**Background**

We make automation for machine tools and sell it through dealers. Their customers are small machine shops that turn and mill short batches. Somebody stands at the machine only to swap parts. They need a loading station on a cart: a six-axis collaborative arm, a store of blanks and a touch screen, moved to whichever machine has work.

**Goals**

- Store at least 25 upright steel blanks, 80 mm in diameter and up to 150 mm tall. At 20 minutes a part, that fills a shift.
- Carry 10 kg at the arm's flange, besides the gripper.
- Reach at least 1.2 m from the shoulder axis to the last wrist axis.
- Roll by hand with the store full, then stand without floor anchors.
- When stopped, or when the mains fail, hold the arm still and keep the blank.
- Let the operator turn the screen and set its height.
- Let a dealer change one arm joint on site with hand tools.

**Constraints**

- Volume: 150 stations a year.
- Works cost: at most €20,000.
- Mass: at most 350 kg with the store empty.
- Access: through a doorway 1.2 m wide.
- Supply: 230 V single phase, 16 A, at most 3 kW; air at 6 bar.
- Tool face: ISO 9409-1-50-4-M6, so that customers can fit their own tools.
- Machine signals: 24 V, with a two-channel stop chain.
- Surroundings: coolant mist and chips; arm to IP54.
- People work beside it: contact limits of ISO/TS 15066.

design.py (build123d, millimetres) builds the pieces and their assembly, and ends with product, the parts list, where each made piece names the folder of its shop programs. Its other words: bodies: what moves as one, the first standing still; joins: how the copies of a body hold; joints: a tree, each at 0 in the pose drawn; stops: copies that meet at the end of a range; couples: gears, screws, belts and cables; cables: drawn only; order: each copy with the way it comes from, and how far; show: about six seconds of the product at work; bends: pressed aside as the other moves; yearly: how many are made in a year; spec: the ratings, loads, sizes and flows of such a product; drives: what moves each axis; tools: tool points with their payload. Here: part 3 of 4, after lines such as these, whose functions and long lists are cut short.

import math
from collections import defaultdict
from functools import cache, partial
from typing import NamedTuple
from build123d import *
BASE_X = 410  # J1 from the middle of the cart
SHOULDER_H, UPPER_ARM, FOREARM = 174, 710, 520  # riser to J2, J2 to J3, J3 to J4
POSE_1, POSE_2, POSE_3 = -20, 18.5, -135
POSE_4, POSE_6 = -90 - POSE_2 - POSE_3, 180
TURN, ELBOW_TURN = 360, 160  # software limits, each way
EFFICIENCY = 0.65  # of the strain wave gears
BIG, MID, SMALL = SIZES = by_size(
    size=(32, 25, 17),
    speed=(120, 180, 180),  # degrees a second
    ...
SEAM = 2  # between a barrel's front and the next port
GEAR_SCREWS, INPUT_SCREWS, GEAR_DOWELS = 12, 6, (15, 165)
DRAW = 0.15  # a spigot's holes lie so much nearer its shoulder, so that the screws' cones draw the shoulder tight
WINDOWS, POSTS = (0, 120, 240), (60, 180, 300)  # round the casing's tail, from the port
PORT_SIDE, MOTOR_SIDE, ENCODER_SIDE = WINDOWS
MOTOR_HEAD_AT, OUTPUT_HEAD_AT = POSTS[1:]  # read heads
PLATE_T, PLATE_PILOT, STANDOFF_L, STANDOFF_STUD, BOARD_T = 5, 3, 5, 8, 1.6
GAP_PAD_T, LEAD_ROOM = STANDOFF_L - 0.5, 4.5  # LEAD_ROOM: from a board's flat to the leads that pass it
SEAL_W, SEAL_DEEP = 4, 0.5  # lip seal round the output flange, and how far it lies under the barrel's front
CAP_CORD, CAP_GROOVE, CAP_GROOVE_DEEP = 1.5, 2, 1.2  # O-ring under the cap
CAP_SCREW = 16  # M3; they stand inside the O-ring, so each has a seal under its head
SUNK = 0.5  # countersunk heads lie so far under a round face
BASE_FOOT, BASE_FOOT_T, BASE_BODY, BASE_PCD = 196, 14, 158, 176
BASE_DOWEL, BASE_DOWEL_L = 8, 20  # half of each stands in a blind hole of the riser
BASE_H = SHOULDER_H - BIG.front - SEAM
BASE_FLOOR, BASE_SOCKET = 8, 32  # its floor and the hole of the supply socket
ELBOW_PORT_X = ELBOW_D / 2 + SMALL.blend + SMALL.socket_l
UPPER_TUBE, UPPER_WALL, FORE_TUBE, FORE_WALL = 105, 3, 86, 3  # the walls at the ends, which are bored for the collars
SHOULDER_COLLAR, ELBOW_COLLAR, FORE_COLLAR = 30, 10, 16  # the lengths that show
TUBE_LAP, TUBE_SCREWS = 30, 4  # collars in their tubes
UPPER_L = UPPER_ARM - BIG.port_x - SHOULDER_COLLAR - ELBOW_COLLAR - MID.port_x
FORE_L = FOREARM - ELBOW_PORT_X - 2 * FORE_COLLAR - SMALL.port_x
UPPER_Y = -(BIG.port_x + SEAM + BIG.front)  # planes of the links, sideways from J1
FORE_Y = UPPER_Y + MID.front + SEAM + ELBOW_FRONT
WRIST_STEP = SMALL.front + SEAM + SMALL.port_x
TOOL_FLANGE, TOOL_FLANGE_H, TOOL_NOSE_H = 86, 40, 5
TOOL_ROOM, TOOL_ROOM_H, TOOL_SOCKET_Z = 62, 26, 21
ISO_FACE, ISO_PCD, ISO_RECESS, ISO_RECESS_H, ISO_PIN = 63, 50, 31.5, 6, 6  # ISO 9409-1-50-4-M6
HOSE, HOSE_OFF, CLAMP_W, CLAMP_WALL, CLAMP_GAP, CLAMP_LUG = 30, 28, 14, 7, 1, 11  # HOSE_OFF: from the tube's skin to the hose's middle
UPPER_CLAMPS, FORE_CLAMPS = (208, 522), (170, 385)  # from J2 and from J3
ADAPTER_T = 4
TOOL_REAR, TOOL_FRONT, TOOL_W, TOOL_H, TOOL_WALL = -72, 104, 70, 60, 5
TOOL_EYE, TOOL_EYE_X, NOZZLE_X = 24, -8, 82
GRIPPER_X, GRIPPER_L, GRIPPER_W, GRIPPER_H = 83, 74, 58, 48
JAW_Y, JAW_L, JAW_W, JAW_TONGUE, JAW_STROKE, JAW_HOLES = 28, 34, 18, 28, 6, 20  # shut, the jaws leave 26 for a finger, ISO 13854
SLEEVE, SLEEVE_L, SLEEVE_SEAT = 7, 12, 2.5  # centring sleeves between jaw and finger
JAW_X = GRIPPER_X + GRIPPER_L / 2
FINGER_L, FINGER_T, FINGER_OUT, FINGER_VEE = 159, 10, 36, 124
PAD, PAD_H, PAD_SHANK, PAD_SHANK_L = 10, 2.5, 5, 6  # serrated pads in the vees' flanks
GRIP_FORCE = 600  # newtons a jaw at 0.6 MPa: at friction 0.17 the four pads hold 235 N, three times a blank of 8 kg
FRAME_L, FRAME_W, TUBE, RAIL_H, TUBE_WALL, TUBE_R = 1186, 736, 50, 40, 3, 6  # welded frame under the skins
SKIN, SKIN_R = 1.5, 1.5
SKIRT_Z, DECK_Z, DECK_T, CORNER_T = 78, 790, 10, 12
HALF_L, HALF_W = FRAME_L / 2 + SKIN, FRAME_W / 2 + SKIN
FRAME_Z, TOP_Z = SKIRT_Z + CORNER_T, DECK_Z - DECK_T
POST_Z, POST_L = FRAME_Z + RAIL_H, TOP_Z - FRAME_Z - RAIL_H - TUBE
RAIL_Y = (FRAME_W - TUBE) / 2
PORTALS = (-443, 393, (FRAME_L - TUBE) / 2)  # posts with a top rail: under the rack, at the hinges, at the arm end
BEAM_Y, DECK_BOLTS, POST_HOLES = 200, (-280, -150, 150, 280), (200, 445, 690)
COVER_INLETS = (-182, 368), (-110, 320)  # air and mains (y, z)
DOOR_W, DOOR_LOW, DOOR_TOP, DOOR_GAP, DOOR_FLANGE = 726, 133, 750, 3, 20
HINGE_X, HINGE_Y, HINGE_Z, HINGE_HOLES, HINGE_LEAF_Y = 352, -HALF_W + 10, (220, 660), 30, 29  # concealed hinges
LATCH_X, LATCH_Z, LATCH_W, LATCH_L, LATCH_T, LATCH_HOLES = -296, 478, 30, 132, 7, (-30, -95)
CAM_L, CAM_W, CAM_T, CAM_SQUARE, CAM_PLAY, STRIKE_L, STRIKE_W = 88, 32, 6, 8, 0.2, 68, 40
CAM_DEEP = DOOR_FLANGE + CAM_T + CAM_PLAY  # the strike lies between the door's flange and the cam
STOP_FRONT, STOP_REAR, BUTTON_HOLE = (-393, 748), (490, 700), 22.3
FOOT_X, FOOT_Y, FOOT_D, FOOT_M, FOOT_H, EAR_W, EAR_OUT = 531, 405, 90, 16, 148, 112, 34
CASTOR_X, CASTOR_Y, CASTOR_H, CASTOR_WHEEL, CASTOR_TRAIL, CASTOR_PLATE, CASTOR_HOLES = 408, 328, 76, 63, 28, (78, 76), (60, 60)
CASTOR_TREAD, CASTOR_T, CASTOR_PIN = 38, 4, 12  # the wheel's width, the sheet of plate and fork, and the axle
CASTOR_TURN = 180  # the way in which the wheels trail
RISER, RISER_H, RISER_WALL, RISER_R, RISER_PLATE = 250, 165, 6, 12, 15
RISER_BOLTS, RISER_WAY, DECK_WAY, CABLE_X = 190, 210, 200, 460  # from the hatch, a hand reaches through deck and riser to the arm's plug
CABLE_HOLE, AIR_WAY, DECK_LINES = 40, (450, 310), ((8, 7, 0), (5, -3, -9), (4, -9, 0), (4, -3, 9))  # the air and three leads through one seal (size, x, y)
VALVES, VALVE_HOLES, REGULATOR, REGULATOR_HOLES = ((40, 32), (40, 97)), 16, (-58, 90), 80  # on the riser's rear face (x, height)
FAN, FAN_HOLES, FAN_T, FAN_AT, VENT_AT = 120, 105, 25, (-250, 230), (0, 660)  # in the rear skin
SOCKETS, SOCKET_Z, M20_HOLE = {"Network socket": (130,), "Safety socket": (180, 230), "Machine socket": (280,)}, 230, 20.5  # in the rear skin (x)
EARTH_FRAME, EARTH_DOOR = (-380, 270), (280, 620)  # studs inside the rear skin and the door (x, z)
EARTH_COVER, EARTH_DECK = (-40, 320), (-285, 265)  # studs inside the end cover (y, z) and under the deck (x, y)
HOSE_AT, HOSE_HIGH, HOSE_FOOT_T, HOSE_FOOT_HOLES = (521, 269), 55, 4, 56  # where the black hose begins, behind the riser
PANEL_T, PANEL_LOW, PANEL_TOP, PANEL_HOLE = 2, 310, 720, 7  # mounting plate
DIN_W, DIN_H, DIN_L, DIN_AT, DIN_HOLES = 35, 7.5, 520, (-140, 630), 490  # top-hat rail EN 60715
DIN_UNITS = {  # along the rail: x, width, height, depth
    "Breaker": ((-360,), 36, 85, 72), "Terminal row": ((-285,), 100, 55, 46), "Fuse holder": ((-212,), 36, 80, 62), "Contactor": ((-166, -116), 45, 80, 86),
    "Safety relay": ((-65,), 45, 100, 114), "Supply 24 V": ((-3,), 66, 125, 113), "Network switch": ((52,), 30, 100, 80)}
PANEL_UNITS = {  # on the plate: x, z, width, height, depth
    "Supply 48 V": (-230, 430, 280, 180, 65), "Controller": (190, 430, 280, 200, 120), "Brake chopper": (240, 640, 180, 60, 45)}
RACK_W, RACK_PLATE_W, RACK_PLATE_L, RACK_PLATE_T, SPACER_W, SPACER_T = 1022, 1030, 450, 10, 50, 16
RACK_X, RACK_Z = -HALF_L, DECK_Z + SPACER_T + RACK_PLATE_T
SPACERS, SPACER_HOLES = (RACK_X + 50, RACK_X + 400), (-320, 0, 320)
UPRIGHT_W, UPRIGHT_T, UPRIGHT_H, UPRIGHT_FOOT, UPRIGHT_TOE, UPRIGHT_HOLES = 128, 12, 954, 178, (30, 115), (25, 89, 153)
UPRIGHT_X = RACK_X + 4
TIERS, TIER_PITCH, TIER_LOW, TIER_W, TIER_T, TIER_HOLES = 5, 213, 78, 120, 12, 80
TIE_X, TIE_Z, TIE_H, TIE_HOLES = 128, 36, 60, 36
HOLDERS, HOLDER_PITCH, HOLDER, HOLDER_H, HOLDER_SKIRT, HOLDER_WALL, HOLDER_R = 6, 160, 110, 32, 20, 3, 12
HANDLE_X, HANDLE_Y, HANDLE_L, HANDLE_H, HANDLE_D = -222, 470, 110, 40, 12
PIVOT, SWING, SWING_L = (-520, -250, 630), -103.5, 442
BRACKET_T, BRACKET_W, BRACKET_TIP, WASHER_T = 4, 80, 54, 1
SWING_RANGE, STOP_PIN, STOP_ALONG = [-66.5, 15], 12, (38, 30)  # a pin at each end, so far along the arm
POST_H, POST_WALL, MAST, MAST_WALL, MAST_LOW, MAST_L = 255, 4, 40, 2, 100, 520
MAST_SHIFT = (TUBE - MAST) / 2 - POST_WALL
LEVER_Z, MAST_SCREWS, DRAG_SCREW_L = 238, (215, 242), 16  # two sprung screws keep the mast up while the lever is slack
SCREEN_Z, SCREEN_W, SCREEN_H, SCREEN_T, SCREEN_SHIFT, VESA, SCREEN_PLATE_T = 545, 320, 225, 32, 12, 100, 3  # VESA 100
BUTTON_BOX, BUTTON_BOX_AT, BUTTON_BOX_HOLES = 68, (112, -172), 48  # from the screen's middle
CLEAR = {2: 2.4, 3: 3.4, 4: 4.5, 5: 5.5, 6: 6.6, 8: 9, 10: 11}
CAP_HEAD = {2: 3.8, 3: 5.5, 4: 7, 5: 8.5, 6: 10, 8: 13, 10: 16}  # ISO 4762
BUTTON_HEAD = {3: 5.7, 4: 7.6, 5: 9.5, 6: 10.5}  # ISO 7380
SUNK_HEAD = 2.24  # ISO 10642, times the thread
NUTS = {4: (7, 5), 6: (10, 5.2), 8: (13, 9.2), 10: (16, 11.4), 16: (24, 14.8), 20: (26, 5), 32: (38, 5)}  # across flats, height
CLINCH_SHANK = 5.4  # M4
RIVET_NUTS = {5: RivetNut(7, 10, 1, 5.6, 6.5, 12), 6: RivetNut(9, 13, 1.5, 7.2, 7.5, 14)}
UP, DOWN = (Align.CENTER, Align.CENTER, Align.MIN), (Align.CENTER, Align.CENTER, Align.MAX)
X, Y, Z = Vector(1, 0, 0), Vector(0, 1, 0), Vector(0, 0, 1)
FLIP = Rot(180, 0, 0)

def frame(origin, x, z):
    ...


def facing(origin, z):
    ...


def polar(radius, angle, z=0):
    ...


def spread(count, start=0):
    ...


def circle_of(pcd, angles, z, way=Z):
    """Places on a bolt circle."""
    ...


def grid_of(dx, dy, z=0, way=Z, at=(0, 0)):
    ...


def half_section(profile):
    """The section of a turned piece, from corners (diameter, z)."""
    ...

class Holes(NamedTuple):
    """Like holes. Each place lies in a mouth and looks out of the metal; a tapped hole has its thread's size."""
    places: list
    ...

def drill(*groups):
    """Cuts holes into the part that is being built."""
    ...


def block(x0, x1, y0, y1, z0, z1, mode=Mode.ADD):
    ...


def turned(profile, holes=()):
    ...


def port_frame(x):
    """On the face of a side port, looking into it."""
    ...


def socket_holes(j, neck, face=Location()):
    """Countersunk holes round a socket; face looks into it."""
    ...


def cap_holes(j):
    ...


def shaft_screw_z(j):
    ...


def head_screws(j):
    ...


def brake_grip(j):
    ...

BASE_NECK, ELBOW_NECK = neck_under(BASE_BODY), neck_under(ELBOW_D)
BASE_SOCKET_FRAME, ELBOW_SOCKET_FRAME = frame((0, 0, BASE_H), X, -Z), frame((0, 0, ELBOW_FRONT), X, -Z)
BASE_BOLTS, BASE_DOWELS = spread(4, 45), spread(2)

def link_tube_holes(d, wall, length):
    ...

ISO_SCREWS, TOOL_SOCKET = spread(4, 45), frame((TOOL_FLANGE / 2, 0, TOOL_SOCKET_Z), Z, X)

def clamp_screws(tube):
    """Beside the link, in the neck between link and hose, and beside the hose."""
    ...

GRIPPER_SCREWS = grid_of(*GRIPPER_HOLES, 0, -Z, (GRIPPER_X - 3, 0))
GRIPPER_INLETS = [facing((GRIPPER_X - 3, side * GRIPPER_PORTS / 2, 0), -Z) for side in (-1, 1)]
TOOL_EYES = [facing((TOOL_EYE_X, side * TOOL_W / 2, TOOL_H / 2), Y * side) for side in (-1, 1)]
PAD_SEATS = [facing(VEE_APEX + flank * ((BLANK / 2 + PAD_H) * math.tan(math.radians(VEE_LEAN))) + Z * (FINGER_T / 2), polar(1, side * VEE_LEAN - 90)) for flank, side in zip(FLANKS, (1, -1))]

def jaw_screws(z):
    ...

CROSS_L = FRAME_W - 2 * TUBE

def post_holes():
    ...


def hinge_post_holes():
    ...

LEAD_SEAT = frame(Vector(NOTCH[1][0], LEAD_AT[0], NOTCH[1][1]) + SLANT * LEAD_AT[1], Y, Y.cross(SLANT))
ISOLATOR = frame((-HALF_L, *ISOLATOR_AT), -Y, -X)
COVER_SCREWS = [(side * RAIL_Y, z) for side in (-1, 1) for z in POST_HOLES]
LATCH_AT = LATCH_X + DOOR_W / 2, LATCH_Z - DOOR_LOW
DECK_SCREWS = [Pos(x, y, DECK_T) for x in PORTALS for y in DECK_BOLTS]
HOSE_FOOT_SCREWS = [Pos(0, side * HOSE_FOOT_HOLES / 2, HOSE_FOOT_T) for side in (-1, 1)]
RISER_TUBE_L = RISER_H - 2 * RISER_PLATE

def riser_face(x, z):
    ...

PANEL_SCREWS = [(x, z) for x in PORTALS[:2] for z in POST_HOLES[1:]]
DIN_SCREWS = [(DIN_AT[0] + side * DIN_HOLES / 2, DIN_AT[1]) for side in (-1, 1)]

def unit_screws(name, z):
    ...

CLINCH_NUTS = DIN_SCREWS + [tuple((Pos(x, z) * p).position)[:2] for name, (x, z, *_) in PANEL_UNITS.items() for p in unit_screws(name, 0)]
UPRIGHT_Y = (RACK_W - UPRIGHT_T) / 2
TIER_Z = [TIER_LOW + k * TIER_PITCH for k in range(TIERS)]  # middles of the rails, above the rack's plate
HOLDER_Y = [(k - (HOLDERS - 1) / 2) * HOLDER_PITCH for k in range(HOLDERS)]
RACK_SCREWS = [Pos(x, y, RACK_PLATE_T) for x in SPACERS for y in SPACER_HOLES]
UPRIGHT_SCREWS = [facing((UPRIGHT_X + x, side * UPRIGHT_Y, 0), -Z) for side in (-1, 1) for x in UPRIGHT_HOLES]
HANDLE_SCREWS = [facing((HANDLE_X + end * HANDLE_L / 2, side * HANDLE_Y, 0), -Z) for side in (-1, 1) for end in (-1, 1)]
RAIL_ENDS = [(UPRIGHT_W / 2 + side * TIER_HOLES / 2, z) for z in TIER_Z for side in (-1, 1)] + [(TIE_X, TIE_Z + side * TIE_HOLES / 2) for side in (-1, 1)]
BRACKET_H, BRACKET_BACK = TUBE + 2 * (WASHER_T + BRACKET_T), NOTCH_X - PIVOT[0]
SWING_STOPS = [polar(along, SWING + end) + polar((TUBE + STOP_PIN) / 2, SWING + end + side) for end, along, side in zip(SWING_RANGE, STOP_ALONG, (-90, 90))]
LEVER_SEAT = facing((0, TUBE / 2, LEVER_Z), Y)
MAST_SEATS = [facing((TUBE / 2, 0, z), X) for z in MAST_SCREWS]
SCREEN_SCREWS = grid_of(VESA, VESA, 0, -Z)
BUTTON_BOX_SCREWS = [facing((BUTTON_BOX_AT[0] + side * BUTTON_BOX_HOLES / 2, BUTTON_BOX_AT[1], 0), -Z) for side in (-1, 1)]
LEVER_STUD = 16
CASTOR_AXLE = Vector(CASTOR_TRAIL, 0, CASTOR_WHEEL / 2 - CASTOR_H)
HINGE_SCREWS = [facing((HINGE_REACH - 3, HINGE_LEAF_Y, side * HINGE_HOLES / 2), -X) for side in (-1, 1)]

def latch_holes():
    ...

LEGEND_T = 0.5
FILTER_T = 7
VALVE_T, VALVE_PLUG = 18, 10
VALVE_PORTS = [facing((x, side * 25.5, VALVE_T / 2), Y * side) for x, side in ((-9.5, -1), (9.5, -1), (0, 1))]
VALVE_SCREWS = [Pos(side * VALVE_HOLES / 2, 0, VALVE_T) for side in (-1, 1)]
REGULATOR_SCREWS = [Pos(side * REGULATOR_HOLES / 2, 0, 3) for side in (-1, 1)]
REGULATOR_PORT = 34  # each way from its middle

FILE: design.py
def make_filter_regulator():
    """Shut-off valve and filter regulator on one bracket, with gauge and pressure switch; the bowl hangs at +y."""
    with BuildPart() as unit:
        block(-REGULATOR_HOLES / 2 - 7, REGULATOR_HOLES / 2 + 7, -10, 10, 0, 3)
        block(-REGULATOR_PORT, REGULATOR_PORT, -16, 16, 3, 45)
        for x, y0, long, d in ((14, -16, -36, 28), (14, 16, 62, 34), (-20, -16, -18, 24)):
            with Locations(facing((x, y0, 24), Y * math.copysign(1, long))):
                Cylinder(d / 2, abs(long), align=UP)
        with Locations((14, 0, 45)):
            Cylinder(18, 13, align=UP)
        drill(Holes(REGULATOR_SCREWS, CLEAR[4], 3), Holes([Pos(-20, -27, 36)], 7, 24))  # the shut-off's knob takes a padlock
    return unit.part


# ================================================================ standard parts
def screw(head, m, length, key, top):
    """head: corners from the shank outward and back to the axis."""
    with BuildPart() as body:
        revolve(half_section([(0, -length), (m, -length, min(0.12 * m, 0.6)), *head]), Axis.Z)
        with BuildSketch(Plane.XY.offset(top)):
            RegularPolygon(key / 2, 6, major_radius=False)
        extrude(amount=-0.4 * m, mode=Mode.SUBTRACT)
    return body.part


def cap_screw(m, length):
    return screw([(m, 0), (CAP_HEAD[m], 0), (CAP_HEAD[m], m, 0.1 * m), (0, m)], m, length, 0.8 * m, m)


def sunk_screw(m, length):
    return screw([(m, (1 - SUNK_HEAD) * m / 2), (SUNK_HEAD * m, 0), (0, 0)], m, length, 0.62 * m, 0)


def make_sealing_screw():
    return sunk_screw(3, CAP_SCREW)


def button_screw(m, length):
    d, h = BUTTON_HEAD[m], 0.55 * m
    return screw([(m, 0), (d, 0), (d, 0.15 * h), (0.8 * d, 0.65 * h), (0.8 * m, h), (0, h)], m, length, 0.62 * m, h)


def nut(m, sizes=NUTS):
    flats, height = sizes[m]
    with BuildPart() as body:
        with BuildSketch():
            RegularPolygon(flats / 2, 6, major_radius=False)
            Circle(m / 2, mode=Mode.SUBTRACT)
        extrude(amount=height)
    return body.part


def rivet_nut(m):
    """Its neck folds to a collar behind the wall"""
    hole, head, head_t, neck, neck_l, length = RIVET_NUTS[m]
    return turned([(neck, head_t), (head, head_t), (head, 0), (hole - 0.1, 0), (hole - 0.1, -length, 0.4), (m, -length), (m, -neck_l), (neck, -neck_l)])


def make_clinch_nut():
    return turned([(4, 2), (7.9, 2), (7.9, 0), (CLINCH_SHANK, 0), (CLINCH_SHANK, -0.9), (4, -0.9)])


def dowel(d, length):
    return turned([(0, 0), (d, 0, 0.5), (d, length, 0.5), (0, length)])


def make_washer_m6():
    return turned([(6.4, 0), (12, 0), (12, 1.6), (6.4, 1.6)])


def make_washer_m10():
    return turned([(10.5, 0), (20, 0), (20, 2), (10.5, 2)])


def make_friction_washer():
    return turned([(10.5, 0), (30, 0), (30, WASHER_T), (10.5, WASHER_T)])


# ================================================================ layout: where each copy sits, what holds it, and when it goes in
PLACES, BODIES, STANDARD = defaultdict(list), defaultdict(list, cart=[]), {}
JOINS, JOINTS, COUPLES, DRIVES, ORDER, CABLES = [], [], [], [], [], []
PORT_REACH = 70  # radial screws come from clear of the next barrel
# Screws in tapped holes of the arm, the tool, the riser and the latch, and the drag screws, go in with medium threadlocker.
SCREWS = {"Cap screw": "ISO4762", "Sunk screw": "ISO10642", "Button screw": "ISO7380"}


def xyz(v):
    return [round(c, 5) + 0 for c in Vector(v)]


def way(place, local=Z):
    return (place * Pos(local)).position - place.position

def put(piece, body, *places):
    """Adds copies of a piece to a body, and gives their names."""
    names = [f"{piece}-{len(PLACES[piece]) + k + 1}" for k in range(len(places))]
    PLACES[piece] += places
    BODIES[body] += names
    return names


def copies(piece, shape):
    return [place * shape for place in PLACES[piece]]


def join(how, hosts, guests):
    JOINS.extend([guest, host, how] for host in hosts for guest in guests)


def step(names, side=None, travel=0):
    return {"put": names} if side is None else {"put": names, "from": xyz(side), "travel": travel}


def stretched_on(names):
    return {"put": names, "in_place": "opened"}


def group(name, *steps):
    """What is built aside first."""
    ORDER.append({"group": name, "steps": list(steps)})
    return ["@" + name]


def fit(piece, body, places, travel, on=Location(), then=()):
    """Steps that bring each copy in against its own z; then: its further moves, outward, where it is shut in."""
    by_side = defaultdict(list)
    for place in places:
        by_side[tuple(xyz(way(on * place)))] += put(piece, body, on * place)
    return [{"put": names, "path": [xyz(move) for move in (Vector(side) * travel, *then)]} if then else step(names, side, travel) for side, names in by_side.items()]


def screws(kind, m, length, body, places, on=Location(), travel=None, then=()):
    STANDARD[f"{kind} M{m}x{length}"] = f"{SCREWS[kind]} M{m}x{length}"
    return fit(f"{kind} M{m}x{length}", body, places, travel or length + 2, on, then)


def nuts(m, body, places, on=Location(), travel=20, then=()):
    return fit(f"Nut M{m}", body, places, travel, on, then)


def fastened(piece, how, host, body, places, travel, on=Location(), then=()):
    """Steps that bring copies in, as fit does, and join them to one host."""
    steps = fit(piece, body, places, travel, on, then)
    join(how, host, [name for one in steps for name in one["put"]])
    return steps


def cable(d, finish, *points):
    """points: (body, frame, point) or (body, frame, point, heading)."""
    CABLES.append({"d": d, "finish": finish, "through": [[body, xyz((place * Pos(p)).position), *(xyz(way(place, Vector(h).normalized())) for h in heading)] for body, place, p, *heading in points]})


# ---------------------------------------------------------------- frames of the arm; a housing's z points to its output, its x to its port
WORLD = Location()
BASE = Pos(BASE_X, 0, DECK_Z + RISER_H)
SHOULDER = BASE * Pos(0, 0, SHOULDER_H) * Rot(0, 0, POSE_1)
UPPER = SHOULDER * Rot(0, POSE_2, 0)
FORE = UPPER * Pos(0, 0, UPPER_ARM) * Rot(0, POSE_3, 0)
WRIST = FORE * Pos(0, FORE_Y - WRIST_STEP, FOREARM) * Rot(0, POSE_4, 0)
H1 = SHOULDER * frame((0, 0, 0), -Y, -Z)
H2 = UPPER * frame((0, UPPER_Y, 0), Z, Y)
H3 = UPPER * frame((0, UPPER_Y, UPPER_ARM), -Z, Y)
ELBOW = FORE * frame((0, FORE_Y, 0), Z, -Y)
H4 = FORE * frame((0, FORE_Y, FOREARM), -Z, -Y)
H5 = WRIST * frame((0, 0, 0), Y, Z)
H6 = WRIST * frame((0, 0, WRIST_STEP), -Z, -X)
FLANGE = H6 * Pos(0, 0, SMALL.front + SEAM) * Rot(0, 0, POSE_6)
FACE = FLANGE * Pos(0, 0, TOOL_FLANGE_H)
TOOL = FACE * Pos(0, 0, ADAPTER_T)
WRIST_HOLDER = H6 * Pos(0, 0, 0.5 + CLAMP_W / 2 - SMALL.back) * Rot(0, 0, 180)


def port_of(j, housing_frame):
    return housing_frame * port_frame(j.port_x)


def backward(points):
    return [(body, at, p, -Vector(heading)) for body, at, p, heading in points[::-1]]


def round_edge(j, body, window, plug, z):
    """From a plug that looks outward, round the board's flat toward the motor."""
    return [(body, window, (*plug, z), X), (body, window, (j.board_flat + LEAD_ROOM, plug[1] / 2, j.board_z + 4), Z)]


def build_joint(name, j, at, socket, case_body, output_body, pose=0, turn=TURN, outward=True):
    """Puts one joint together on the bench. socket: what its output goes into; outward: the output carries the next link. Gives the group and its housing."""
    n, pad_size, rotor_body, ahead = j.size, "Small" if j is SMALL else "Large", f"{name} rotor", way(at)
    seat, out = at * Pos(0, 0, j.seat), socket * Pos(0, 0, -SEAM - j.web - j.out_z)

    def on_seat(z):
        return seat * Pos(0, 0, z)

    # motor and gear
    case = put(f"Motor casing {n}", case_body, seat)
    bearing, bearing_at = j.motor_bearing[0], on_seat(j.bearing_front - j.motor_bearing[3])
    spring = put(f"Wave spring {n}", case_body, on_seat(j.floor_front - j.motor_bearing[3]))
    outer, inner = put(f"Bearing {bearing} outer", case_body, bearing_at), put(f"Bearing {bearing} inner", rotor_body, bearing_at)
    stack = put(f"Stator {n}", case_body, on_seat(j.stack_rear))
    coils = put(f"End winding {n}", case_body, on_seat(j.stack_rear) * FLIP, on_seat(j.stack_rear + j.stack))
    spindle, magnets = put(f"Motor shaft {n}", rotor_body, seat), put(f"Rotor {n}", rotor_body, on_seat(j.stack_rear))
    gear = put(f"Gear housing {n}", case_body, seat) + put(f"Gear output {n}", output_body, out) + put(f"Wave generator {n}", rotor_body, seat)
    brake_at = on_seat(j.floor_rear) * FLIP
    brake_unit = put(f"Brake {n}", case_body, brake_at) + put(f"Brake disc {n}", rotor_body, brake_at)
    fast_ring = put(f"Motor ring {n}", rotor_body, on_seat(j.shaft_end))
    join("press", spindle, inner)
    join("glue", case, stack)
    join("glue", spindle, magnets + fast_ring)
    rotor_set = group(f"{name} rotor set", step(spindle), step(magnets, ahead, j.stack + 8))
    gear_set = group(f"{name} gear set", step(gear), step(rotor_set, -ahead, 10),
                     *screws("Cap screw", j.in_m, j.in_screw, rotor_body, circle_of(j.in_pcd, spread(INPUT_SCREWS), shaft_screw_z(j), -Z), seat), step(outer + inner, -ahead, 40))
    cartridge = group(f"{name} cartridge", step(case), step(spring, ahead, j.barrel), step(stack + coils, ahead, j.barrel), step(gear_set, ahead, j.barrel),
                      step(brake_unit, -ahead, 40), *screws("Cap screw", 3, j.brake_screw, case_body, circle_of(j.brake_pcd, POSTS, brake_grip(j)), brake_at),
                      step(fast_ring, -ahead, 20))

    # output
    flange, tube = put(f"Output flange {n}", output_body, out * Pos(0, 0, j.out_z)), put(f"Cable tube {n}", output_body, out)
    lip_seal, slow_ring = put(f"Output seal {n}", case_body, at * Pos(0, 0, j.front - SEAL_DEEP)), put(f"Output ring {n}", output_body, out * Pos(0, 0, j.out_ring))
    dowels = put("Dowel {}x{}".format(*j.dowel), output_body, *[out * p for p in circle_of(j.dowel_pcd, GEAR_DOWELS, j.out_z - j.dowel[1] / 2)])
    join("glue", tube, flange + slow_ring)
    join("press", gear[1:2], dowels)
    output_set = group(f"{name} output set", step(flange), step(tube, -ahead, 25))

    # encoders, board and cap
    plate_at, board_at, cap_at = on_seat(j.plate_front), on_seat(j.board_z - BOARD_T), at * Pos(0, 0, -j.back) * FLIP
    carrier, bearing = put(f"Rear plate {n}", case_body, plate_at), j.tube_bearing[0]
    outer, inner = put(f"Bearing {bearing} outer", case_body, on_seat(j.tube_end)), put(f"Bearing {bearing} inner", output_body, out * Pos(0, 0, j.tube_end))
    heads = [head for piece, a in (("Motor read head", MOTOR_HEAD_AT), ("Output read head", OUTPUT_HEAD_AT)) for head in put(piece, case_body, plate_at * Rot(0, 0, a) * Pos(j.head_r, 0, 0))]
    pad = put(f"{pad_size} gap pad", case_body, plate_at * Rot(0, 0, MOTOR_SIDE) * Pos(0, j.bridge_shift, -PLATE_T))
    join("glue", carrier, outer + pad)
    join("press", tube, inner)
    encoder_set = group(f"{name} encoder set", step(carrier), step(outer + inner, ahead, 12), step(heads, ahead, 5), *screws("Cap screw", 2, 8, case_body, head_screws(j), plate_at),
                        step(pad, -ahead, 5))

    shell = put(f"Housing {n}", case_body, at)
    join("press", shell, lip_seal)
    unit = group(f"{name} joint", step(shell), step(cartridge, ahead, j.front + j.back),
                 *screws("Cap screw", j.gear_m, j.gear_screw, case_body, circle_of(j.gear_pcd, spread(GEAR_SCREWS), j.gear_flange_t), seat),
                 step(dowels, ahead, j.dowel[1] + 5), step(output_set, ahead, j.front + j.back + 5),
                 *screws("Cap screw", j.gear_m, j.out_screw, output_body, circle_of(j.out_pcd, spread(GEAR_SCREWS), j.out_z + j.web), out),
                 step(lip_seal, ahead, j.socket_l + 10), step(slow_ring, -ahead, 30), step(encoder_set, -ahead, 35),
                 *fit("Standoff", case_body, circle_of(j.post_pcd, POSTS, -PLATE_T, -Z), 25, plate_at),
                 step(put(f"{j.board_size} drive board", case_body, board_at), -ahead, 15),
                 *screws("Button screw", 3, 5, case_body, circle_of(j.post_pcd, POSTS, 0, -Z), board_at),
                 step(group(f"{name} cap set", step(put(f"Cap {n}", case_body, cap_at)), step(put(f"Cap seal {n}", case_body, cap_at * Pos(0, 0, CAP_GROOVE_DEEP / 2)), ahead, 5)), -ahead, 15),
                 *fit("Sealing screw", case_body, cap_holes(j)[0].places, CAP_SCREW + 2, cap_at))

    axis, bodies = (ahead, (case_body, output_body)) if outward else (-ahead, (output_body, case_body))
    JOINTS.append({"name": name, "type": "hinge", "on": bodies[0], "moves": bodies[1], "at": xyz(at.position), "axis": xyz(axis), "range": [-turn - pose, turn - pose]})
    JOINTS.append({"name": rotor_body, "type": "hinge", "on": case_body, "moves": rotor_body, "at": xyz(seat.position), "axis": xyz(ahead)})
    COUPLES.append({"follows": rotor_body, "drive": name, "ratio": -j.ratio, "between": [gear[2], gear[1]], "unit": True})
    DRIVES.append({"joint": name, "by": stack + magnets, "rated": min(j.gear_average, int(j.torque * j.ratio * EFFICIENCY)), "peak": j.gear_peak, "speed": j.speed, "brake": True})

    # leads round the board's edge to their plugs: the motor's and the brake's in one window, the read heads' in the next
    motor_side, head_side, low = seat * Rot(0, 0, MOTOR_SIDE), seat * Rot(0, 0, ENCODER_SIDE), j.board_z - BOARD_T - 1.5
    for pin, angle in zip((-1, 0, 1), (240, 0, 120)):
        phase = motor_side * Pos(polar(0.58 * j.lead, angle))
        cable(j.lead, "orange plastic", (case_body, phase, (j.lead_r, 0, j.stack_rear - j.coil), -Z), (case_body, phase, (j.lead_r, 0, j.floor_rear - 1), -Z),
              *backward(round_edge(j, case_body, motor_side * Pos(0, 2 * pin * j.lead, 0), j.motor_plug, j.plug_z)))
    for side, plug in zip((-1, 1), j.encoder_plugs):
        cable(1, "black plastic", (case_body, motor_side, (j.brake / 2 - 7, 11 + side / 2, j.floor_rear - j.brake_h), -Z),
              *backward(round_edge(j, case_body, motor_side * Pos(0, side / 2, 0), j.brake_plug, low)))
        cable(1.2, "grey plastic", (case_body, head_side, polar(j.head_r, side * 42, j.plate_front + 2.5)), (case_body, head_side, polar(j.head_r + 3, side * 26, j.plate_front + 2)),
              *backward(round_edge(j, case_body, head_side, plug, low)))
    return unit, shell


def couple_port(j, socket, body, host, neck=None, band_piece=None, length=None, then=()):
    """Radial screws draw a socket onto its spigot, and a band covers them."""
    places = [p * Pos(-DRAW, 0, DRAW - SUNK) for p in socket_holes(j, neck or j.neck, socket).places]
    hoop = put(band_piece or f"Band {j.size}", body, socket)
    join("press", host, hoop)  # it is stretched on and holds by its own tension
    return [*screws("Sunk screw", j.port_m, length or j.port_screw, body, places, travel=None if j is BIG else PORT_REACH / 4 if then else PORT_REACH, then=then), stretched_on(hoop)]


def build_link(piece, body, at, d, wall, length, *collars):
    tube = put(piece, body, at)
    steps = [step(tube)]
    for name, place in collars:
        end = put(name, body, place)
        join("glue", tube, end)
        steps.append(step(end, way(place), TUBE_LAP + 2))
    places = [p * Pos(0, 0, -SUNK / 2) for p in link_tube_holes(d, wall, length)[0].places]
    return group(piece.lower(), *steps, *screws("Sunk screw", 4, 10, body, places, at))


def fit_hose_clamp(piece, body, at, d):
    halves, lug = put(piece, body, at, at * FLIP), (CLAMP_LUG + CLAMP_GAP) / 2
    return [step(halves[:1], way(at, Y), 12), step(halves[1:], way(at, -Y), 12),
            *screws("Cap screw", 4, 20, body, [facing((x, -lug, 0), -Y) for x, _ in clamp_screws(d)], at), *nuts(4, body, [facing((x, lug, 0), Y) for x, _ in clamp_screws(d)], at)]


DOOR_AT = frame((-DOOR_W / 2, -HALF_W, DOOR_LOW), X, -Y)
EARTH_STUDS = {"frame": frame((EARTH_FRAME[0], HALF_W - SKIN, EARTH_FRAME[1]), X, -Y), "door": frame((EARTH_DOOR[0], SKIN - HALF_W, EARTH_DOOR[1]), -Z, Y),
               "cover": frame((HALF_L, *EARTH_COVER), Z, -X), "deck": frame((*EARTH_DECK, TOP_Z), -X, -Z)}


def build_frame():
    """The cart's weldment (MIG; the skins are stitched), its castors and its feet."""
    low, top, end = FRAME_Z + RAIL_H / 2, TOP_Z - TUBE / 2, PORTALS[2]
    longs = put("Long rail", "cart", *[frame((-FRAME_L / 2, side * RAIL_Y, low), Y, X) for side in (-1, 1)])
    crosses = put("Cross rail", "cart", *[frame((x, -CROSS_L / 2, low), X, Y) for x in (-end, 0, end)])
    ears = put("Corner plate", "cart", Pos(FOOT_X, -FOOT_Y, SKIRT_Z), Pos(-FOOT_X, -FOOT_Y, FRAME_Z) * Rot(0, 180, 0), Pos(FOOT_X, FOOT_Y, FRAME_Z) * FLIP, Pos(-FOOT_X, FOOT_Y, SKIRT_Z) * Rot(0, 0, 180))
    front_at, rear_at = [[Pos(x, y, POST_Z) * Rot(0, 0, turn) for x, turn in zip(PORTALS, turns)] for y, turns in ((-RAIL_Y, (90, 0, 0)), (RAIL_Y, (-90, -90, 0)))]
    front, rear = put("Post", "cart", front_at[0]) + put("Hinge post", "cart", front_at[1]) + put("Post", "cart", front_at[2]), put("Post", "cart", *rear_at)
    tops = put("Top rail", "cart", *[frame((x, -FRAME_W / 2, top), Z, Y) for x in PORTALS])
    beams = [put(piece, "cart", *[frame((x + TUBE / 2, side * BEAM_Y, top), Y, X) for side in (-1, 1)]) for piece, x in zip(("Long beam", "Short beam"), PORTALS)]
    waist = put("Cross rail", "cart", frame((PORTALS[0], -CROSS_L / 2, PIVOT[2]), X, Y))
    floor = put("Floor", "cart", Pos(0, 0, POST_Z))
    strike = put("Strike", "cart", frame((PORTALS[0] + TUBE / 2, DOOR_FLANGE + CAM_T - HALF_W, LATCH_Z), X, -Y))
    rack_end, arm_end = put("Rack end skin", "cart", WORLD), put("Arm end skin", "cart", frame((FRAME_L / 2, 0, 0), Y, X))
    skins = put("Front skin", "cart", frame((0, -FRAME_W / 2, 0), X, -Y)), put("Rear skin", "cart", frame((0, HALF_W, 0), X, -Y))
    bracket, pins, stud = put("Pivot bracket", "cart", Pos(PIVOT)), put("Stop pin", "cart", *[Pos(PIVOT) * Pos(p) for p in SWING_STOPS]), put("Earth stud", "cart", EARTH_STUDS["frame"])
    join("weld", bracket, pins)
    join("weld", skins[1], stud)
    join("weld", longs, crosses)
    join("weld", crosses, floor)
    for rail, plates, posts, skin in zip(longs, (ears[:2], ears[2:]), (front, rear), skins):
        join("weld", [rail], plates + posts + skin)
        join("weld", posts, skin)
        for post, top_rail in zip(posts, tops):
            join("weld", [post], [top_rail])
    for k, pair in enumerate(beams):
        join("weld", tops[k:k + 2], pair)
    join("weld", [front[0], rear[0]], waist)
    join("weld", front[:1], strike)
    join("weld", waist + crosses[:1], rack_end)
    join("weld", [front[2], rear[2]], arm_end)
    join("weld", rack_end, bracket)
    ORDER.extend([step(longs[:1]), step(crosses, Y, 10), step(longs[1:], Y, 10), step(ears, -Z, 10), step(front + rear, Z, 10), step(floor, Z, POST_L + 10), step(waist, -X, TUBE + 10),
                  step(tops, Z, 10), step(beams[0] + beams[1], Z, TUBE + 10), step(strike, X, 10), step(rack_end, -X, 140), step(group("fork", step(bracket), step(pins, Z, BRACKET_H + 2)), -X, 90),
                  step(arm_end, X, 10), step(skins[0], -Y, 80), step(skins[1], Y, 80), step(stud, -Y, 10)])
    for post, at in ((front[2], front_at[2]), (rear[2], rear_at[2])):  # for the end cover
        ORDER.extend(fastened("Rivet nut M6", "crimp", [post], "cart", post_holes()[0].places, 20, at))
    for post, at, x in zip(rear, rear_at, PORTALS[:2]):  # for the mounting plate, through the doorway
        ORDER.extend(fastened("Rivet nut M6", "crimp", [post], "cart", post_holes()[0].places[1:], 200, at, (X * -x, Y * -FRAME_W)))
    ORDER.extend(fastened("Rivet nut M5", "crimp", front[1:2], "cart", hinge_post_holes()[0].places, 20, front_at[1]))
    seal = put("Door seal", "cart", DOOR_AT)
    join("glue", skins[0], seal)
    ORDER.append({"put": seal, "path": [[0, 10, 0], [0, 0, TOP_Z - POST_Z]]})  # from above, before the deck

    for k, (sx, sy) in enumerate([(1, -1), (-1, -1), (1, 1), (-1, 1)], 1):
        at = Pos(sx * CASTOR_X, sy * CASTOR_Y, SKIRT_Z)
        fork_at = at * Rot(0, 0, CASTOR_TURN)
        wheel_at = fork_at * facing(CASTOR_AXLE, Y)
        castor = put("Castor plate", "cart", at) + put("Castor fork", f"fork {k}", fork_at) + put("Castor wheel", f"wheel {k}", wheel_at)
        JOINTS.append({"name": f"castor {k}", "type": "hinge", "on": "cart", "moves": f"fork {k}", "at": xyz(at.position), "axis": xyz(Z)})
        JOINTS.append({"name": f"wheel {k}", "type": "hinge", "on": f"fork {k}", "moves": f"wheel {k}", "at": xyz(wheel_at.position), "axis": xyz(way(wheel_at))})
        foot_at = Pos(sx * FOOT_X, sy * FOOT_Y, 0)
        foot = group(f"foot {k}", step(put("Levelling foot", "cart", foot_at) + put("Foot sole", "cart", foot_at)), *nuts(FOOT_M, "cart", [Pos(0, 0, SKIRT_Z - NUTS[FOOT_M][1])], foot_at, FOOT_H / 2 + 15))
        ORDER.extend([step(castor, -Z, 10), *screws("Button screw", 6, 12, "cart", grid_of(*CASTOR_HOLES, -CASTOR_T, -Z), at, 22, (X * (-200 * sx), Y * (200 * sy))),
                      step(foot, -Z, FOOT_H - SKIRT_Z + 2), *nuts(FOOT_M, "cart", [Pos(0, 0, FRAME_Z)], foot_at, FOOT_H - FRAME_Z + 2)])


PANEL = frame((0, RAIL_Y - TUBE / 2 - RIVET_NUTS[6].head_t, 0), X, -Y)
FRONT_STOP, REAR_STOP = frame((STOP_FRONT[0], -HALF_W, STOP_FRONT[1]), X, -Y), frame((STOP_REAR[0], HALF_W, STOP_REAR[1]), X, Y)
FAN_SEAT, VENT_SEAT = [frame((x, HALF_W, z), X, Y) for x, z in (FAN_AT, VENT_AT)]
SOCKET_SEATS = {name: [frame((x, HALF_W, SOCKET_Z), X, Y) for x in xs] for name, xs in SOCKETS.items()}
AIR_INLET, MAINS_INLET = [facing((HALF_L + SKIN, *p), X) for p in COVER_INLETS]
BEHIND = Pos(0, 0, -SKIN)


def build_electrics():
    ORDER.extend([step(put("Fan filter", "cart", VENT_SEAT), Y, 10), *screws("Button screw", 4, 16, "cart", grid_of(FAN_HOLES, FAN_HOLES, FILTER_T), VENT_SEAT),
                  *nuts(4, "cart", grid_of(FAN_HOLES, FAN_HOLES, -SKIN, -Z), VENT_SEAT, 10)])
    panel = put("Mounting plate", "cart", PANEL)
    steps = [step(panel), *fastened("Clinch nut", "press", panel, "cart", [Pos(*p) * FLIP for p in CLINCH_NUTS], 5, PANEL)]
    rail = put("Top-hat rail", "cart", PANEL * Pos(*DIN_AT, PANEL_T))
    steps += [step(rail, -Y, 10), *screws("Button screw", 4, 8, "cart", [Pos(*p, PANEL_T + 1) for p in DIN_SCREWS], PANEL)]
    for name, (xs, *_) in DIN_UNITS.items():
        units = put(name, "cart", *[PANEL * Pos(x, DIN_AT[1], PANEL_T) for x in xs])
        join("snap", rail, units)
        steps.append(step(units, -Y, 10))
    for name, (x, z, *_) in PANEL_UNITS.items():
        at = PANEL * Pos(x, z, PANEL_T)
        steps += [step(put(name, "cart", at), -Y, 10), *screws("Button screw", 4, 8, "cart", unit_screws(name, 2), at)]
    ORDER.append({"put": group("switch panel", *steps), "path": [[0, -150, 0], [80, 0, 0], [0, 0, -60], [FRAME_L, 0, 0]]})  # in through the hatch
    for x, z in PANEL_SCREWS:  # in through the doorway
        ORDER.extend(screws("Button screw", 6, 20, "cart", [Pos(x, z, PANEL_T)], PANEL, 200, (X * -x, Y * -FRAME_W)))
    for at in (FRONT_STOP, REAR_STOP):
        ORDER.extend([step(put("Legend ring", "cart", at), way(at), 5), step(put("Stop button", "cart", at * Pos(0, 0, LEGEND_T)), way(at), 20), step(put("Stop contacts", "cart", at * BEHIND), -way(at), 15)])
    ORDER.extend([step(put("Isolator knob", "cart", ISOLATOR), -X, 20), step(put("Isolator", "cart", ISOLATOR * BEHIND), X, 15),
                  step(put("Fan filter", "cart", FAN_SEAT), Y, 10), *screws("Button screw", 4, 40, "cart", grid_of(FAN_HOLES, FAN_HOLES, FILTER_T), FAN_SEAT),
                  step(put("Fan", "cart", FAN_SEAT * Pos(0, 0, -SKIN - FAN_T)), -Y, 40), *nuts(4, "cart", grid_of(FAN_HOLES, FAN_HOLES, -SKIN - FAN_T, -Z), FAN_SEAT, 10)])
    ORDER.extend([*fit("Cable gland", "cart", [LEAD_SEAT], 15), *nuts(20, "cart", [LEAD_SEAT * BEHIND * FLIP], travel=150, then=[X * -LEAD_SEAT.position.X, Y * -FRAME_W])])
    for name, seats in SOCKET_SEATS.items():
        ORDER.extend([*fit(name, "cart", seats, 15), *nuts(20, "cart", [p * BEHIND * FLIP for p in seats], travel=150, then=[Y * -FRAME_W])])


RISER_AT, HOSE_FOOT = Pos(BASE_X, 0, DECK_Z + RISER_PLATE), Pos(*HOSE_AT, DECK_Z)


def build_deck():
    deck_at = Pos(0, 0, TOP_Z)
    tube, foot, lid = put("Riser tube", "cart", RISER_AT), put("Riser foot", "cart", Pos(BASE_X, 0, DECK_Z)), put("Riser top", "cart", RISER_AT * Pos(0, 0, RISER_TUBE_L))
    join("weld", tube, foot + lid)
    riser = group("riser", step(tube), step(foot, -Z, 10), step(lid, Z, 10))
    top = put("Deck", "cart", deck_at)
    deck = group("deck", step(top), *fastened("Earth stud", "weld", top, "cart", [EARTH_STUDS["deck"]], 10), *fastened("Deck grommet", "press", top, "cart", [Pos(*AIR_WAY, DECK_T)], 20, deck_at), step(riser, Z, 10),
                 *screws("Cap screw", 10, 25, "cart", grid_of(RISER_BOLTS, RISER_BOLTS, -RISER_PLATE - DECK_T, -Z), RISER_AT))
    ORDER.extend([step(deck, Z, 20), *screws("Sunk screw", 8, 25, "cart", DECK_SCREWS, deck_at)])
    for x in PORTALS:
        ORDER.extend(nuts(8, "cart", [Pos(x, y, -TUBE_WALL) * FLIP for y in DECK_BOLTS], deck_at, TUBE + 15, (X * -x, Y * -FRAME_W)))
    for piece, spot, m, length, seats in (("Gripper valve", VALVES[0], 3, 25, VALVE_SCREWS), ("Valve", VALVES[1], 3, 25, VALVE_SCREWS), ("Filter regulator", REGULATOR, 4, 10, REGULATOR_SCREWS)):
        at = RISER_AT * riser_face(*spot)
        ORDER.extend([step(put(piece, "cart", at), Y, 10), *screws("Cap screw", m, length, "cart", seats, at)])
    ORDER.extend([*fastened("Valve plug", "press", ["Valve-1"], "cart", VALVE_PORTS[:1], VALVE_PLUG + 2, RISER_AT * riser_face(*VALVES[1])),  # the nozzle takes one outlet only; the collet holds the plug
                  *fit("Hose holder", "cart", [HOSE_FOOT], 10), *screws("Button screw", 6, 12, "cart", HOSE_FOOT_SCREWS, HOSE_FOOT, HOSE_HIGH + 25)])


TIER_X = UPRIGHT_X + UPRIGHT_W / 2


def build_rack():
    plate_at = Pos(0, 0, RACK_Z - RACK_PLATE_T)
    uprights = [frame((UPRIGHT_X, side * UPRIGHT_Y + UPRIGHT_T / 2, RACK_Z), X, -Y) for side in (-1, 1)]
    rails = []
    for k, z in enumerate(TIER_Z, 1):
        at = Pos(TIER_X, 0, RACK_Z + z)
        seats = [at * Pos(0, y, TIER_T / 2) for y in HOLDER_Y]
        rails += group(f"tier {k}", step(put("Tier rail", "cart", at)), *fit("Holder", "cart", seats, 8), *screws("Button screw", 6, 12, "cart", [p * Pos(0, 0, HOLDER_WALL) for p in seats]))
    tie = put("Rack tie", "cart", Pos(UPRIGHT_X + TIE_X, 0, RACK_Z + TIE_Z) * Rot(0, 90, 0))
    ORDER.extend([step(put("Rack spacer", "cart", *[Pos(x, 0, DECK_Z + SPACER_T / 2) for x in SPACERS]), Z, 10), step(put("Rack plate", "cart", plate_at), Z, 10),
                  *screws("Sunk screw", 8, 35, "cart", RACK_SCREWS, plate_at),
                  step(put("Upright", "cart", *uprights) + put("Handle", "cart", *[Pos(HANDLE_X, side * HANDLE_Y, RACK_Z) for side in (-1, 1)]), Z, 10),
                  *screws("Cap screw", 6, 20, "cart", UPRIGHT_SCREWS + HANDLE_SCREWS, plate_at), *[step([rail], -X, UPRIGHT_W + 10) for rail in rails], step(tie, X, UPRIGHT_FOOT - TIE_X + 10),
                  *screws("Button screw", 6, 25, "cart", [facing((UPRIGHT_X + x, side * RACK_W / 2, RACK_Z + z), Y * side) for side in (-1, 1) for x, z in RAIL_ENDS])])


def build_arm():
    j1, shoulder = build_joint("J1", BIG, H1, BASE * BASE_SOCKET_FRAME, "shoulder", "cart", POSE_1, outward=False)
    j2, shell_2 = build_joint("J2", BIG, H2, port_of(BIG, H1), "upper arm", "shoulder", -POSE_2, outward=False)
    j3, shell_3 = build_joint("J3", MID, H3, ELBOW * ELBOW_SOCKET_FRAME, "upper arm", "forearm", POSE_3, ELBOW_TURN)
    j4, shell_4 = build_joint("J4", SMALL, H4, port_of(SMALL, H5), "forearm", "wrist 1", -POSE_4)
    j5, shell_5 = build_joint("J5", SMALL, H5, port_of(SMALL, H6), "wrist 1", "wrist 2")
    j6, shell_6 = build_joint("J6", SMALL, H6, FLANGE, "wrist 2", "flange")
    elbow_port = ELBOW * port_frame(ELBOW_PORT_X)
    upper_link = build_link("Upper tube", "upper arm", UPPER * Pos(0, UPPER_Y, BIG.port_x + SHOULDER_COLLAR), UPPER_TUBE, UPPER_WALL, UPPER_L,
                            ("Shoulder collar", port_of(BIG, H2)), ("Elbow collar", port_of(MID, H3)))
    fore_link = build_link("Forearm tube", "forearm", FORE * Pos(0, FORE_Y, ELBOW_PORT_X + FORE_COLLAR), FORE_TUBE, FORE_WALL, FORE_L,
                           ("Forearm collar", elbow_port), ("Forearm collar", port_of(SMALL, H4)))
    base, knuckle, flange = put("Base", "cart", BASE), put("Elbow", "forearm", ELBOW), put("Tool flange", "flange", FLANGE)
    base_set = group("base set", step(base), *fit("Base socket", "cart", [Pos(0, 0, BASE_FLOOR)], BASE_H + 25, BASE), *nuts(BASE_SOCKET, "cart", [FLIP], BASE, 25))
    dowels = put("Dowel 8x20", "cart", *[BASE * p for p in circle_of(BASE_PCD, BASE_DOWELS, -BASE_DOWEL_L / 2)])
    join("press", ["Riser top-1"], dowels)
    ORDER.extend([step(dowels, Z, 14), step(base_set, Z, 25), *screws("Cap screw", 8, 25, "cart", circle_of(BASE_PCD, BASE_BOLTS, BASE_FOOT_T), BASE),
                  step(j1, Z, 20), *couple_port(BIG, BASE * BASE_SOCKET_FRAME, "cart", base, BASE_NECK, "Base band", 25),
                  step(j2, way(H1, X), 20), *couple_port(BIG, port_of(BIG, H1), "shoulder", shoulder),
                  step(upper_link, way(H2, X), 20), *couple_port(BIG, port_of(BIG, H2), "upper arm", shell_2),
                  step(j3, way(H2, X), 20), *couple_port(MID, port_of(MID, H3), "upper arm", shell_3),
                  step(knuckle, way(H3), 20), *couple_port(MID, ELBOW * ELBOW_SOCKET_FRAME, "forearm", knuckle, ELBOW_NECK, "Elbow band", 20),
                  step(fore_link, way(FORE), 20), *couple_port(SMALL, elbow_port, "forearm", knuckle, then=[way(FORE) * 200]),
                  step(j4, way(FORE), 20), *couple_port(SMALL, port_of(SMALL, H4), "forearm", shell_4),
                  step(j5, way(H4), 20), *couple_port(SMALL, port_of(SMALL, H5), "wrist 1", shell_5),
                  step(j6, way(H5), 20), *couple_port(SMALL, port_of(SMALL, H6), "wrist 2", shell_6),
                  step(flange, way(H6), 20), *couple_port(SMALL, FLANGE, "flange", flange), *fit("Tool socket", "flange", [TOOL_SOCKET], 12, FLANGE)])
    for z in UPPER_CLAMPS:
        ORDER.extend(fit_hose_clamp("Upper arm clamp", "upper arm", UPPER * Pos(0, UPPER_Y, z), UPPER_TUBE))
    for z in FORE_CLAMPS:
        ORDER.extend(fit_hose_clamp("Forearm clamp", "forearm", FORE * Pos(0, FORE_Y, z), FORE_TUBE))
    holder, clip = put("Wrist hose holder", "wrist 2", WRIST_HOLDER), put("Band clip", "wrist 2", WRIST_HOLDER)
    join("clamp", shell_6 + holder, clip)
    ORDER.extend([step(holder, way(WRIST_HOLDER, Y), 15), stretched_on(clip)])

def build_tool():
    down, pin = way(TOOL), put("Dowel 6x14", "flange", FACE * Pos(ISO_PCD / 2, 0, -6))
    body, gripper = put("Tool body", "flange", TOOL), put("Gripper", "flange", TOOL)
    jaws, fingers = [], []
    for name, side in (("left jaw", 1), ("right jaw", -1)):
        at = TOOL * Pos(JAW_X, side * JAW_Y, 0)
        jaws += put("Jaw", name, at)
        finger_at = at * (Pos(0, 0, TOOL_H - FINGER_T) if side > 0 else Pos(0, 0, TOOL_H) * FLIP)
        finger = put("Finger", name, finger_at)
        padded = group(f"{name} finger", step(finger), *fastened("Gripping pad", "press", finger, name, PAD_SEATS, PAD_SHANK_L + 2, finger_at))
        fingers += [*fit("Centring sleeve", name, jaw_screws(TOOL_H - FINGER_T), 5, at), step(padded, down, SLEEVE_L), *screws("Button screw", 5, 20, name, jaw_screws(TOOL_H), at)]
        JOINTS.append({"name": name, "type": "slide", "on": "flange", "moves": name, "at": xyz(at.position), "axis": xyz(way(at, Y * side)), "range": [-JAW_STROKE, JAW_STROKE]})
        DRIVES.append({"joint": name, "by": gripper + jaws[-1:], "rated": GRIP_FORCE, "peak": GRIP_FORCE, "speed": 60})
    plugs = put("Blanking plug", "flange", *[TOOL * p for p in TOOL_EYES])
    join("press", body, plugs)
    join("press", ["Tool flange-1"], pin)
    hand = group("hand", step(body), step(gripper + jaws, way(TOOL, X), GRIPPER_L), *screws("Sunk screw", 5, 12, "flange", GRIPPER_SCREWS, TOOL),
                 *fit("Air fitting", "flange", GRIPPER_INLETS, 12, TOOL * Pos(0, 0, TOOL_WALL)), *fit("Blow nozzle", "flange", [Pos(NOZZLE_X, 0, TOOL_H)], 8, TOOL), *fingers,
                 *[step([plug], way(TOOL * eye), 10) for plug, eye in zip(plugs, TOOL_EYES)])
    ORDER.extend([step(pin, down, 10), step(put("Tool adapter", "flange", FACE), down, 12), step(hand, down, 8), *screws("Cap screw", 6, 16, "flange", circle_of(ISO_PCD, ISO_SCREWS, TOOL_WALL), TOOL, TOOL_H + 20)])


SWING_AT = Pos(PIVOT) * Rot(0, 0, SWING)
POST_AT = SWING_AT * Pos(SWING_L, 0, 0)
MAST_AT = POST_AT * Pos(-MAST_SHIFT, -MAST_SHIFT, 0)
SCREEN_AT = MAST_AT * frame((MAST / 2, SCREEN_SHIFT, SCREEN_Z), Y, X)
DOOR_OPEN = 114


def build_screen():
    body, face = "screen arm", SCREEN_AT * Pos(0, 0, SCREEN_PLATE_T)
    arm, bush, post = put("Swing arm", body, SWING_AT), put("Pivot bush", body, SWING_AT), put("Screen post", body, POST_AT)
    mast, carrier, plug = put("Mast", body, MAST_AT * Pos(0, 0, MAST_LOW)), put("Screen plate", body, SCREEN_AT), put("Mast plug", body, MAST_AT * Pos(0, 0, MAST_LOW + MAST_L))
    join("weld", arm, bush + post)
    join("weld", mast, carrier)
    join("press", mast, plug)  # it holds by ribs, which are left off
    ahead, wall = way(face), TUBE / 2 - MAST / 2 + MAST_SHIFT
    buttons = put("Button box", body, face * Pos(*BUTTON_BOX_AT)) + put("Start button", body, face * Pos(*BUTTON_BOX_AT, 40))
    head = group("screen head", step(mast), step(carrier, ahead, 10), step(plug, Z, 15), step(put("Touch screen", body, face), ahead, 10), step(buttons, ahead, 10),
                 *screws("Button screw", 4, 10, body, SCREEN_SCREWS, SCREEN_AT), *screws("Button screw", 4, 12, body, BUTTON_BOX_SCREWS, SCREEN_AT))
    washers = put("Friction washer", "cart", Pos(PIVOT) * Pos(0, 0, TUBE / 2), Pos(PIVOT) * Pos(0, 0, -TUBE / 2 - WASHER_T))
    under = Pos(PIVOT) * Pos(0, 0, -BRACKET_H / 2) * FLIP
    swing = group("swing arm", step(arm), step(bush, Z, TUBE + 2), step(post, Z, 10),
                  *fastened("Weld nut M8", "weld", post, body, [LEVER_SEAT, *MAST_SEATS], 5, POST_AT))
    ORDER.extend([step(swing, ahead, 70), step(washers, ahead, 50),
                  *fit("Washer M10", "cart", [under], 5), *screws("Cap screw", 10, 75, "cart", [Pos(0, 0, 2)], under), *nuts(10, "cart", [Pos(0, 0, BRACKET_H / 2)], Pos(PIVOT), 13.5, [X * -120]),
                  step(head, Z, POST_H - MAST_LOW + 5), *fit("Drag screw", body, [p * Pos(0, 0, DRAG_SCREW_L - wall) for p in MAST_SEATS], DRAG_SCREW_L, POST_AT),
                  *fit("Clamping lever", body, [LEVER_SEAT * Pos(0, 0, LEVER_STUD - wall)], LEVER_STUD, POST_AT)])
    JOINTS.append({"name": "screen arm", "type": "hinge", "on": "cart", "moves": body, "at": xyz(PIVOT), "axis": xyz(Z), "range": SWING_RANGE, "holds_by": washers[:1] + arm})


def build_covers():
    lock_at, hinges = DOOR_AT * Pos(*LATCH_AT), [Pos(HINGE_X, HINGE_Y, z) for z in HINGE_Z]
    leaf, eyes, stud = put("Door", "door", DOOR_AT), put("Hinge eye", "door", *hinges), put("Earth stud", "door", EARTH_STUDS["door"])
    lock = put("Latch plate", "door", lock_at) + put("Latch handle", "latch", lock_at)
    cam_back = Pos(0, 0, -CAM_DEEP - CAM_T) * FLIP
    join("weld", leaf, eyes + stud)
    door = group("door", step(leaf), step(stud, Y, 10), step(eyes + put("Hinge leaf", "cart", *hinges), Y, 10), step(lock, -Y, 30),
                 *screws("Button screw", 4, 6, "door", [p * Pos(0, 0, SKIN) for p in latch_holes().places], lock_at))
    ORDER.extend([step(door, -Y, 60), *fit("Latch cam", "latch", [Pos(0, 0, -CAM_DEEP) * FLIP], 100, lock_at, [X * FRAME_L]),  # the rest goes in through the hatch
                  *fit("Washer M6", "latch", [cam_back], 100, lock_at, [X * FRAME_L]), *screws("Button screw", 6, 12, "latch", [cam_back * Pos(0, 0, 1.6)], lock_at, 100, [X * FRAME_L])])
    for hinge, z in zip(hinges, HINGE_Z):
        ORDER.extend(screws("Button screw", 5, 16, "cart", HINGE_SCREWS, hinge, 22, (Y * 150, Z * (LATCH_Z - z), X * HALF_L)))
    JOINTS.append({"name": "door", "type": "hinge", "on": "cart", "moves": "door", "at": [HINGE_X, HINGE_Y, HINGE_Z[0]], "axis": xyz(Z), "range": [0, DOOR_OPEN], "after": {"latch": 90}})
    JOINTS.append({"name": "latch", "type": "hinge", "on": "door", "moves": "latch", "at": xyz(lock_at.position), "axis": xyz(Y), "range": [0, 90], "holds_by": lock})  # the cam opens upward
    lid = put("End cover", "cart", Pos(HALF_L, 0, 0))
    cover = group("end cover", step(lid), *fastened("Earth stud", "weld", lid, "cart", [EARTH_STUDS["cover"]], 10), *fit("Air inlet", "cart", [AIR_INLET], 15), *fit("Mains inlet plug", "cart", [MAINS_INLET], 15),
                  *nuts(20, "cart", [p * BEHIND * FLIP for p in (AIR_INLET, MAINS_INLET)], travel=14))
    ORDER.extend([step(cover, X, 130), *screws("Button screw", 6, 20, "cart", [facing((HALF_L + SKIN, *p), X) for p in COVER_SCREWS])])


for build in (build_frame, build_electrics, build_deck, build_rack, build_arm, build_tool, build_screen, build_covers):
    build()


# ================================================================ cables and hoses
# Rails:
#   230 V 16 A: inlet plug, isolator, breaker, terminal row, then both supplies. Earth runs with them, and from the terminal row to the rail
#               and to a stud each on the frame, the door, the end cover and the deck.
#   48 V bus:   Supply 48 V (52 A), a fuse of 30 A, both contactors in series, brake chopper, base socket, then from drive board to drive board
#               in the red and black cores: 4 mm2 up to J3, and behind a fuse of 10 A on its board 1.5 mm2. The controller keeps the drives under both.
#   48 V release, 1.3 A: Supply 48 V, a fuse of 2 A, two contacts of the safety relay in series, base socket, then from board to board in the grey
#               cable (0.5 mm2). It alone feeds the brakes, the gate drivers and the boards' logic; the bus, and so a falling arm, cannot.
#   24 V 10 A:  Supply 24 V, by a fused output each to the controller, safety relay, network switch and fan; through the controller to the screen,
#               button box and gripper switches; through the safety relay to the controller's outputs for the valves.
#   12 V, 3.3 V: made from the release line on each drive board, for its gate driver, and for its encoders and logic.
# Each joint's board drives its motor (three orange leads; 27.5, 20 or 6.6 A lasting, 38, 26 or 12 A for seconds) and its brake (two black leads),
# and reads both encoders (grey leads). The controller reaches the boards and the tool socket by the CAN pair in the grey cable.
# Stop: both buttons, the machine's stop chain and a guard or scanner (a safety socket each) go to the safety relay in two channels. It tells the
# controller and the machine at once, and takes the valves' supply; 0.3 s later it drops the contactors and the release line, so that the bridges
# lose their gate drive and the springs close the brakes. The nozzle shuts, and the gripper keeps its blank.
# The controller works the machine's door, chuck and cycle through the machine socket, or through the network socket.
# Air of 6 bar: inlet, shut-off valve, filter regulator, then one valve for the gripper and one for the nozzle. Their three tubes and the lead of the
# gripper's switches run in the black hose, where they are not drawn; neither are the passages inside bought units
def through_tube(j, at, case_body, output_body, plug):
    """From the output, along the cable tube and through the board, to a plug that looks inward."""
    seat = at * Pos(0, 0, j.seat)
    window = seat * Rot(0, 0, ENCODER_SIDE)
    return [(output_body, seat, (0, 0, j.tube_front), -Z), (case_body, window, (0, 0, j.tube_end + 1), -Z), (case_body, window, (*j.tube_plugs[plug], j.plug_z), X)]


def to_port(j, at, body, plug):
    """From a plug, round the board's edge and past the motor casing, to the port."""
    return [*round_edge(j, body, at * Pos(0, 0, j.seat), j.port_plugs[plug], j.plug_z), (body, at, j.core_corner, (0.4, 0, 1)), (body, at, (j.port_x - 4, 0, 0), X)]


def harness(colour, place, d, *points):
    """One of the three cores that run side by side; they twist loosely in the cable tubes."""
    laid, across = [], way(points[0][1], Y)
    for body, at, p, heading in points:
        sense = math.copysign(1, way(at, Y).dot(across) + 1e-6)
        across = way(at, Y) * sense
        laid.append((body, at, Vector(p) + Y * (place * sense * d), heading))
    cable(d, f"{colour} plastic", *laid)


def lay_arm_harness():
    for colour, place, plug in (("red", -1, 0), ("grey", 0, -1), ("black", 1, 0)):
        lay, tube, port = partial(harness, colour, place), partial(through_tube, plug=plug), partial(to_port, plug=plug)
        lay(BIG.core, ("cart", H1, (0, 0, SHOULDER_H - BASE_FLOOR - 12), -Z), *tube(BIG, H1, "shoulder", "cart"))
        lay(BIG.core, *port(BIG, H1, "shoulder"), *tube(BIG, H2, "upper arm", "shoulder"))
        lay(MID.core, *port(BIG, H2, "upper arm"), *backward(port(MID, H3, "upper arm")))
        lay(SMALL.core, *backward(tube(MID, H3, "upper arm", "forearm")), ("forearm", ELBOW, (ELBOW_PORT_X, 0, 0), X), *backward(port(SMALL, H4, "forearm")))
        lay(SMALL.core, *backward(tube(SMALL, H4, "forearm", "wrist 1")), *backward(port(SMALL, H5, "wrist 1")))
        lay(SMALL.core, *backward(tube(SMALL, H5, "wrist 1", "wrist 2")), *backward(port(SMALL, H6, "wrist 2")))
        if colour == "grey":
            lay(SMALL.core, *backward(tube(SMALL, H6, "wrist 2", "flange")), ("flange", FLANGE, (TOOL_FLANGE / 2 - 9, 0, TOOL_SOCKET_Z), X))


def at_cart(p, *heading):
    return "cart", WORLD, p, *heading


def terminal(name, side=1, shift=0, k=0):
    """The upper (1) or lower (-1) terminals of a unit on the mounting plate, looking out of it."""
    if name in DIN_UNITS:
        xs, _, h, deep = DIN_UNITS[name]
        return "cart", PANEL, (xs[k] + shift, DIN_AT[1] + side * h / 2, PANEL_T + deep / 2), Y * side
    x, z, _, h, _ = PANEL_UNITS[name]
    return "cart", PANEL, (x + shift, z + h / 2 + 10, PANEL_T + 29), Y


def wire(d, colour, start, *rest):
    """From one terminal to another; the last point looks out of its terminal too."""
    cable(d, f"{colour} plastic", start, *rest[:-1], *backward(rest[-1:]))


def in_front(x, z, deep, *heading):
    return "cart", PANEL, (x, z, deep), *heading
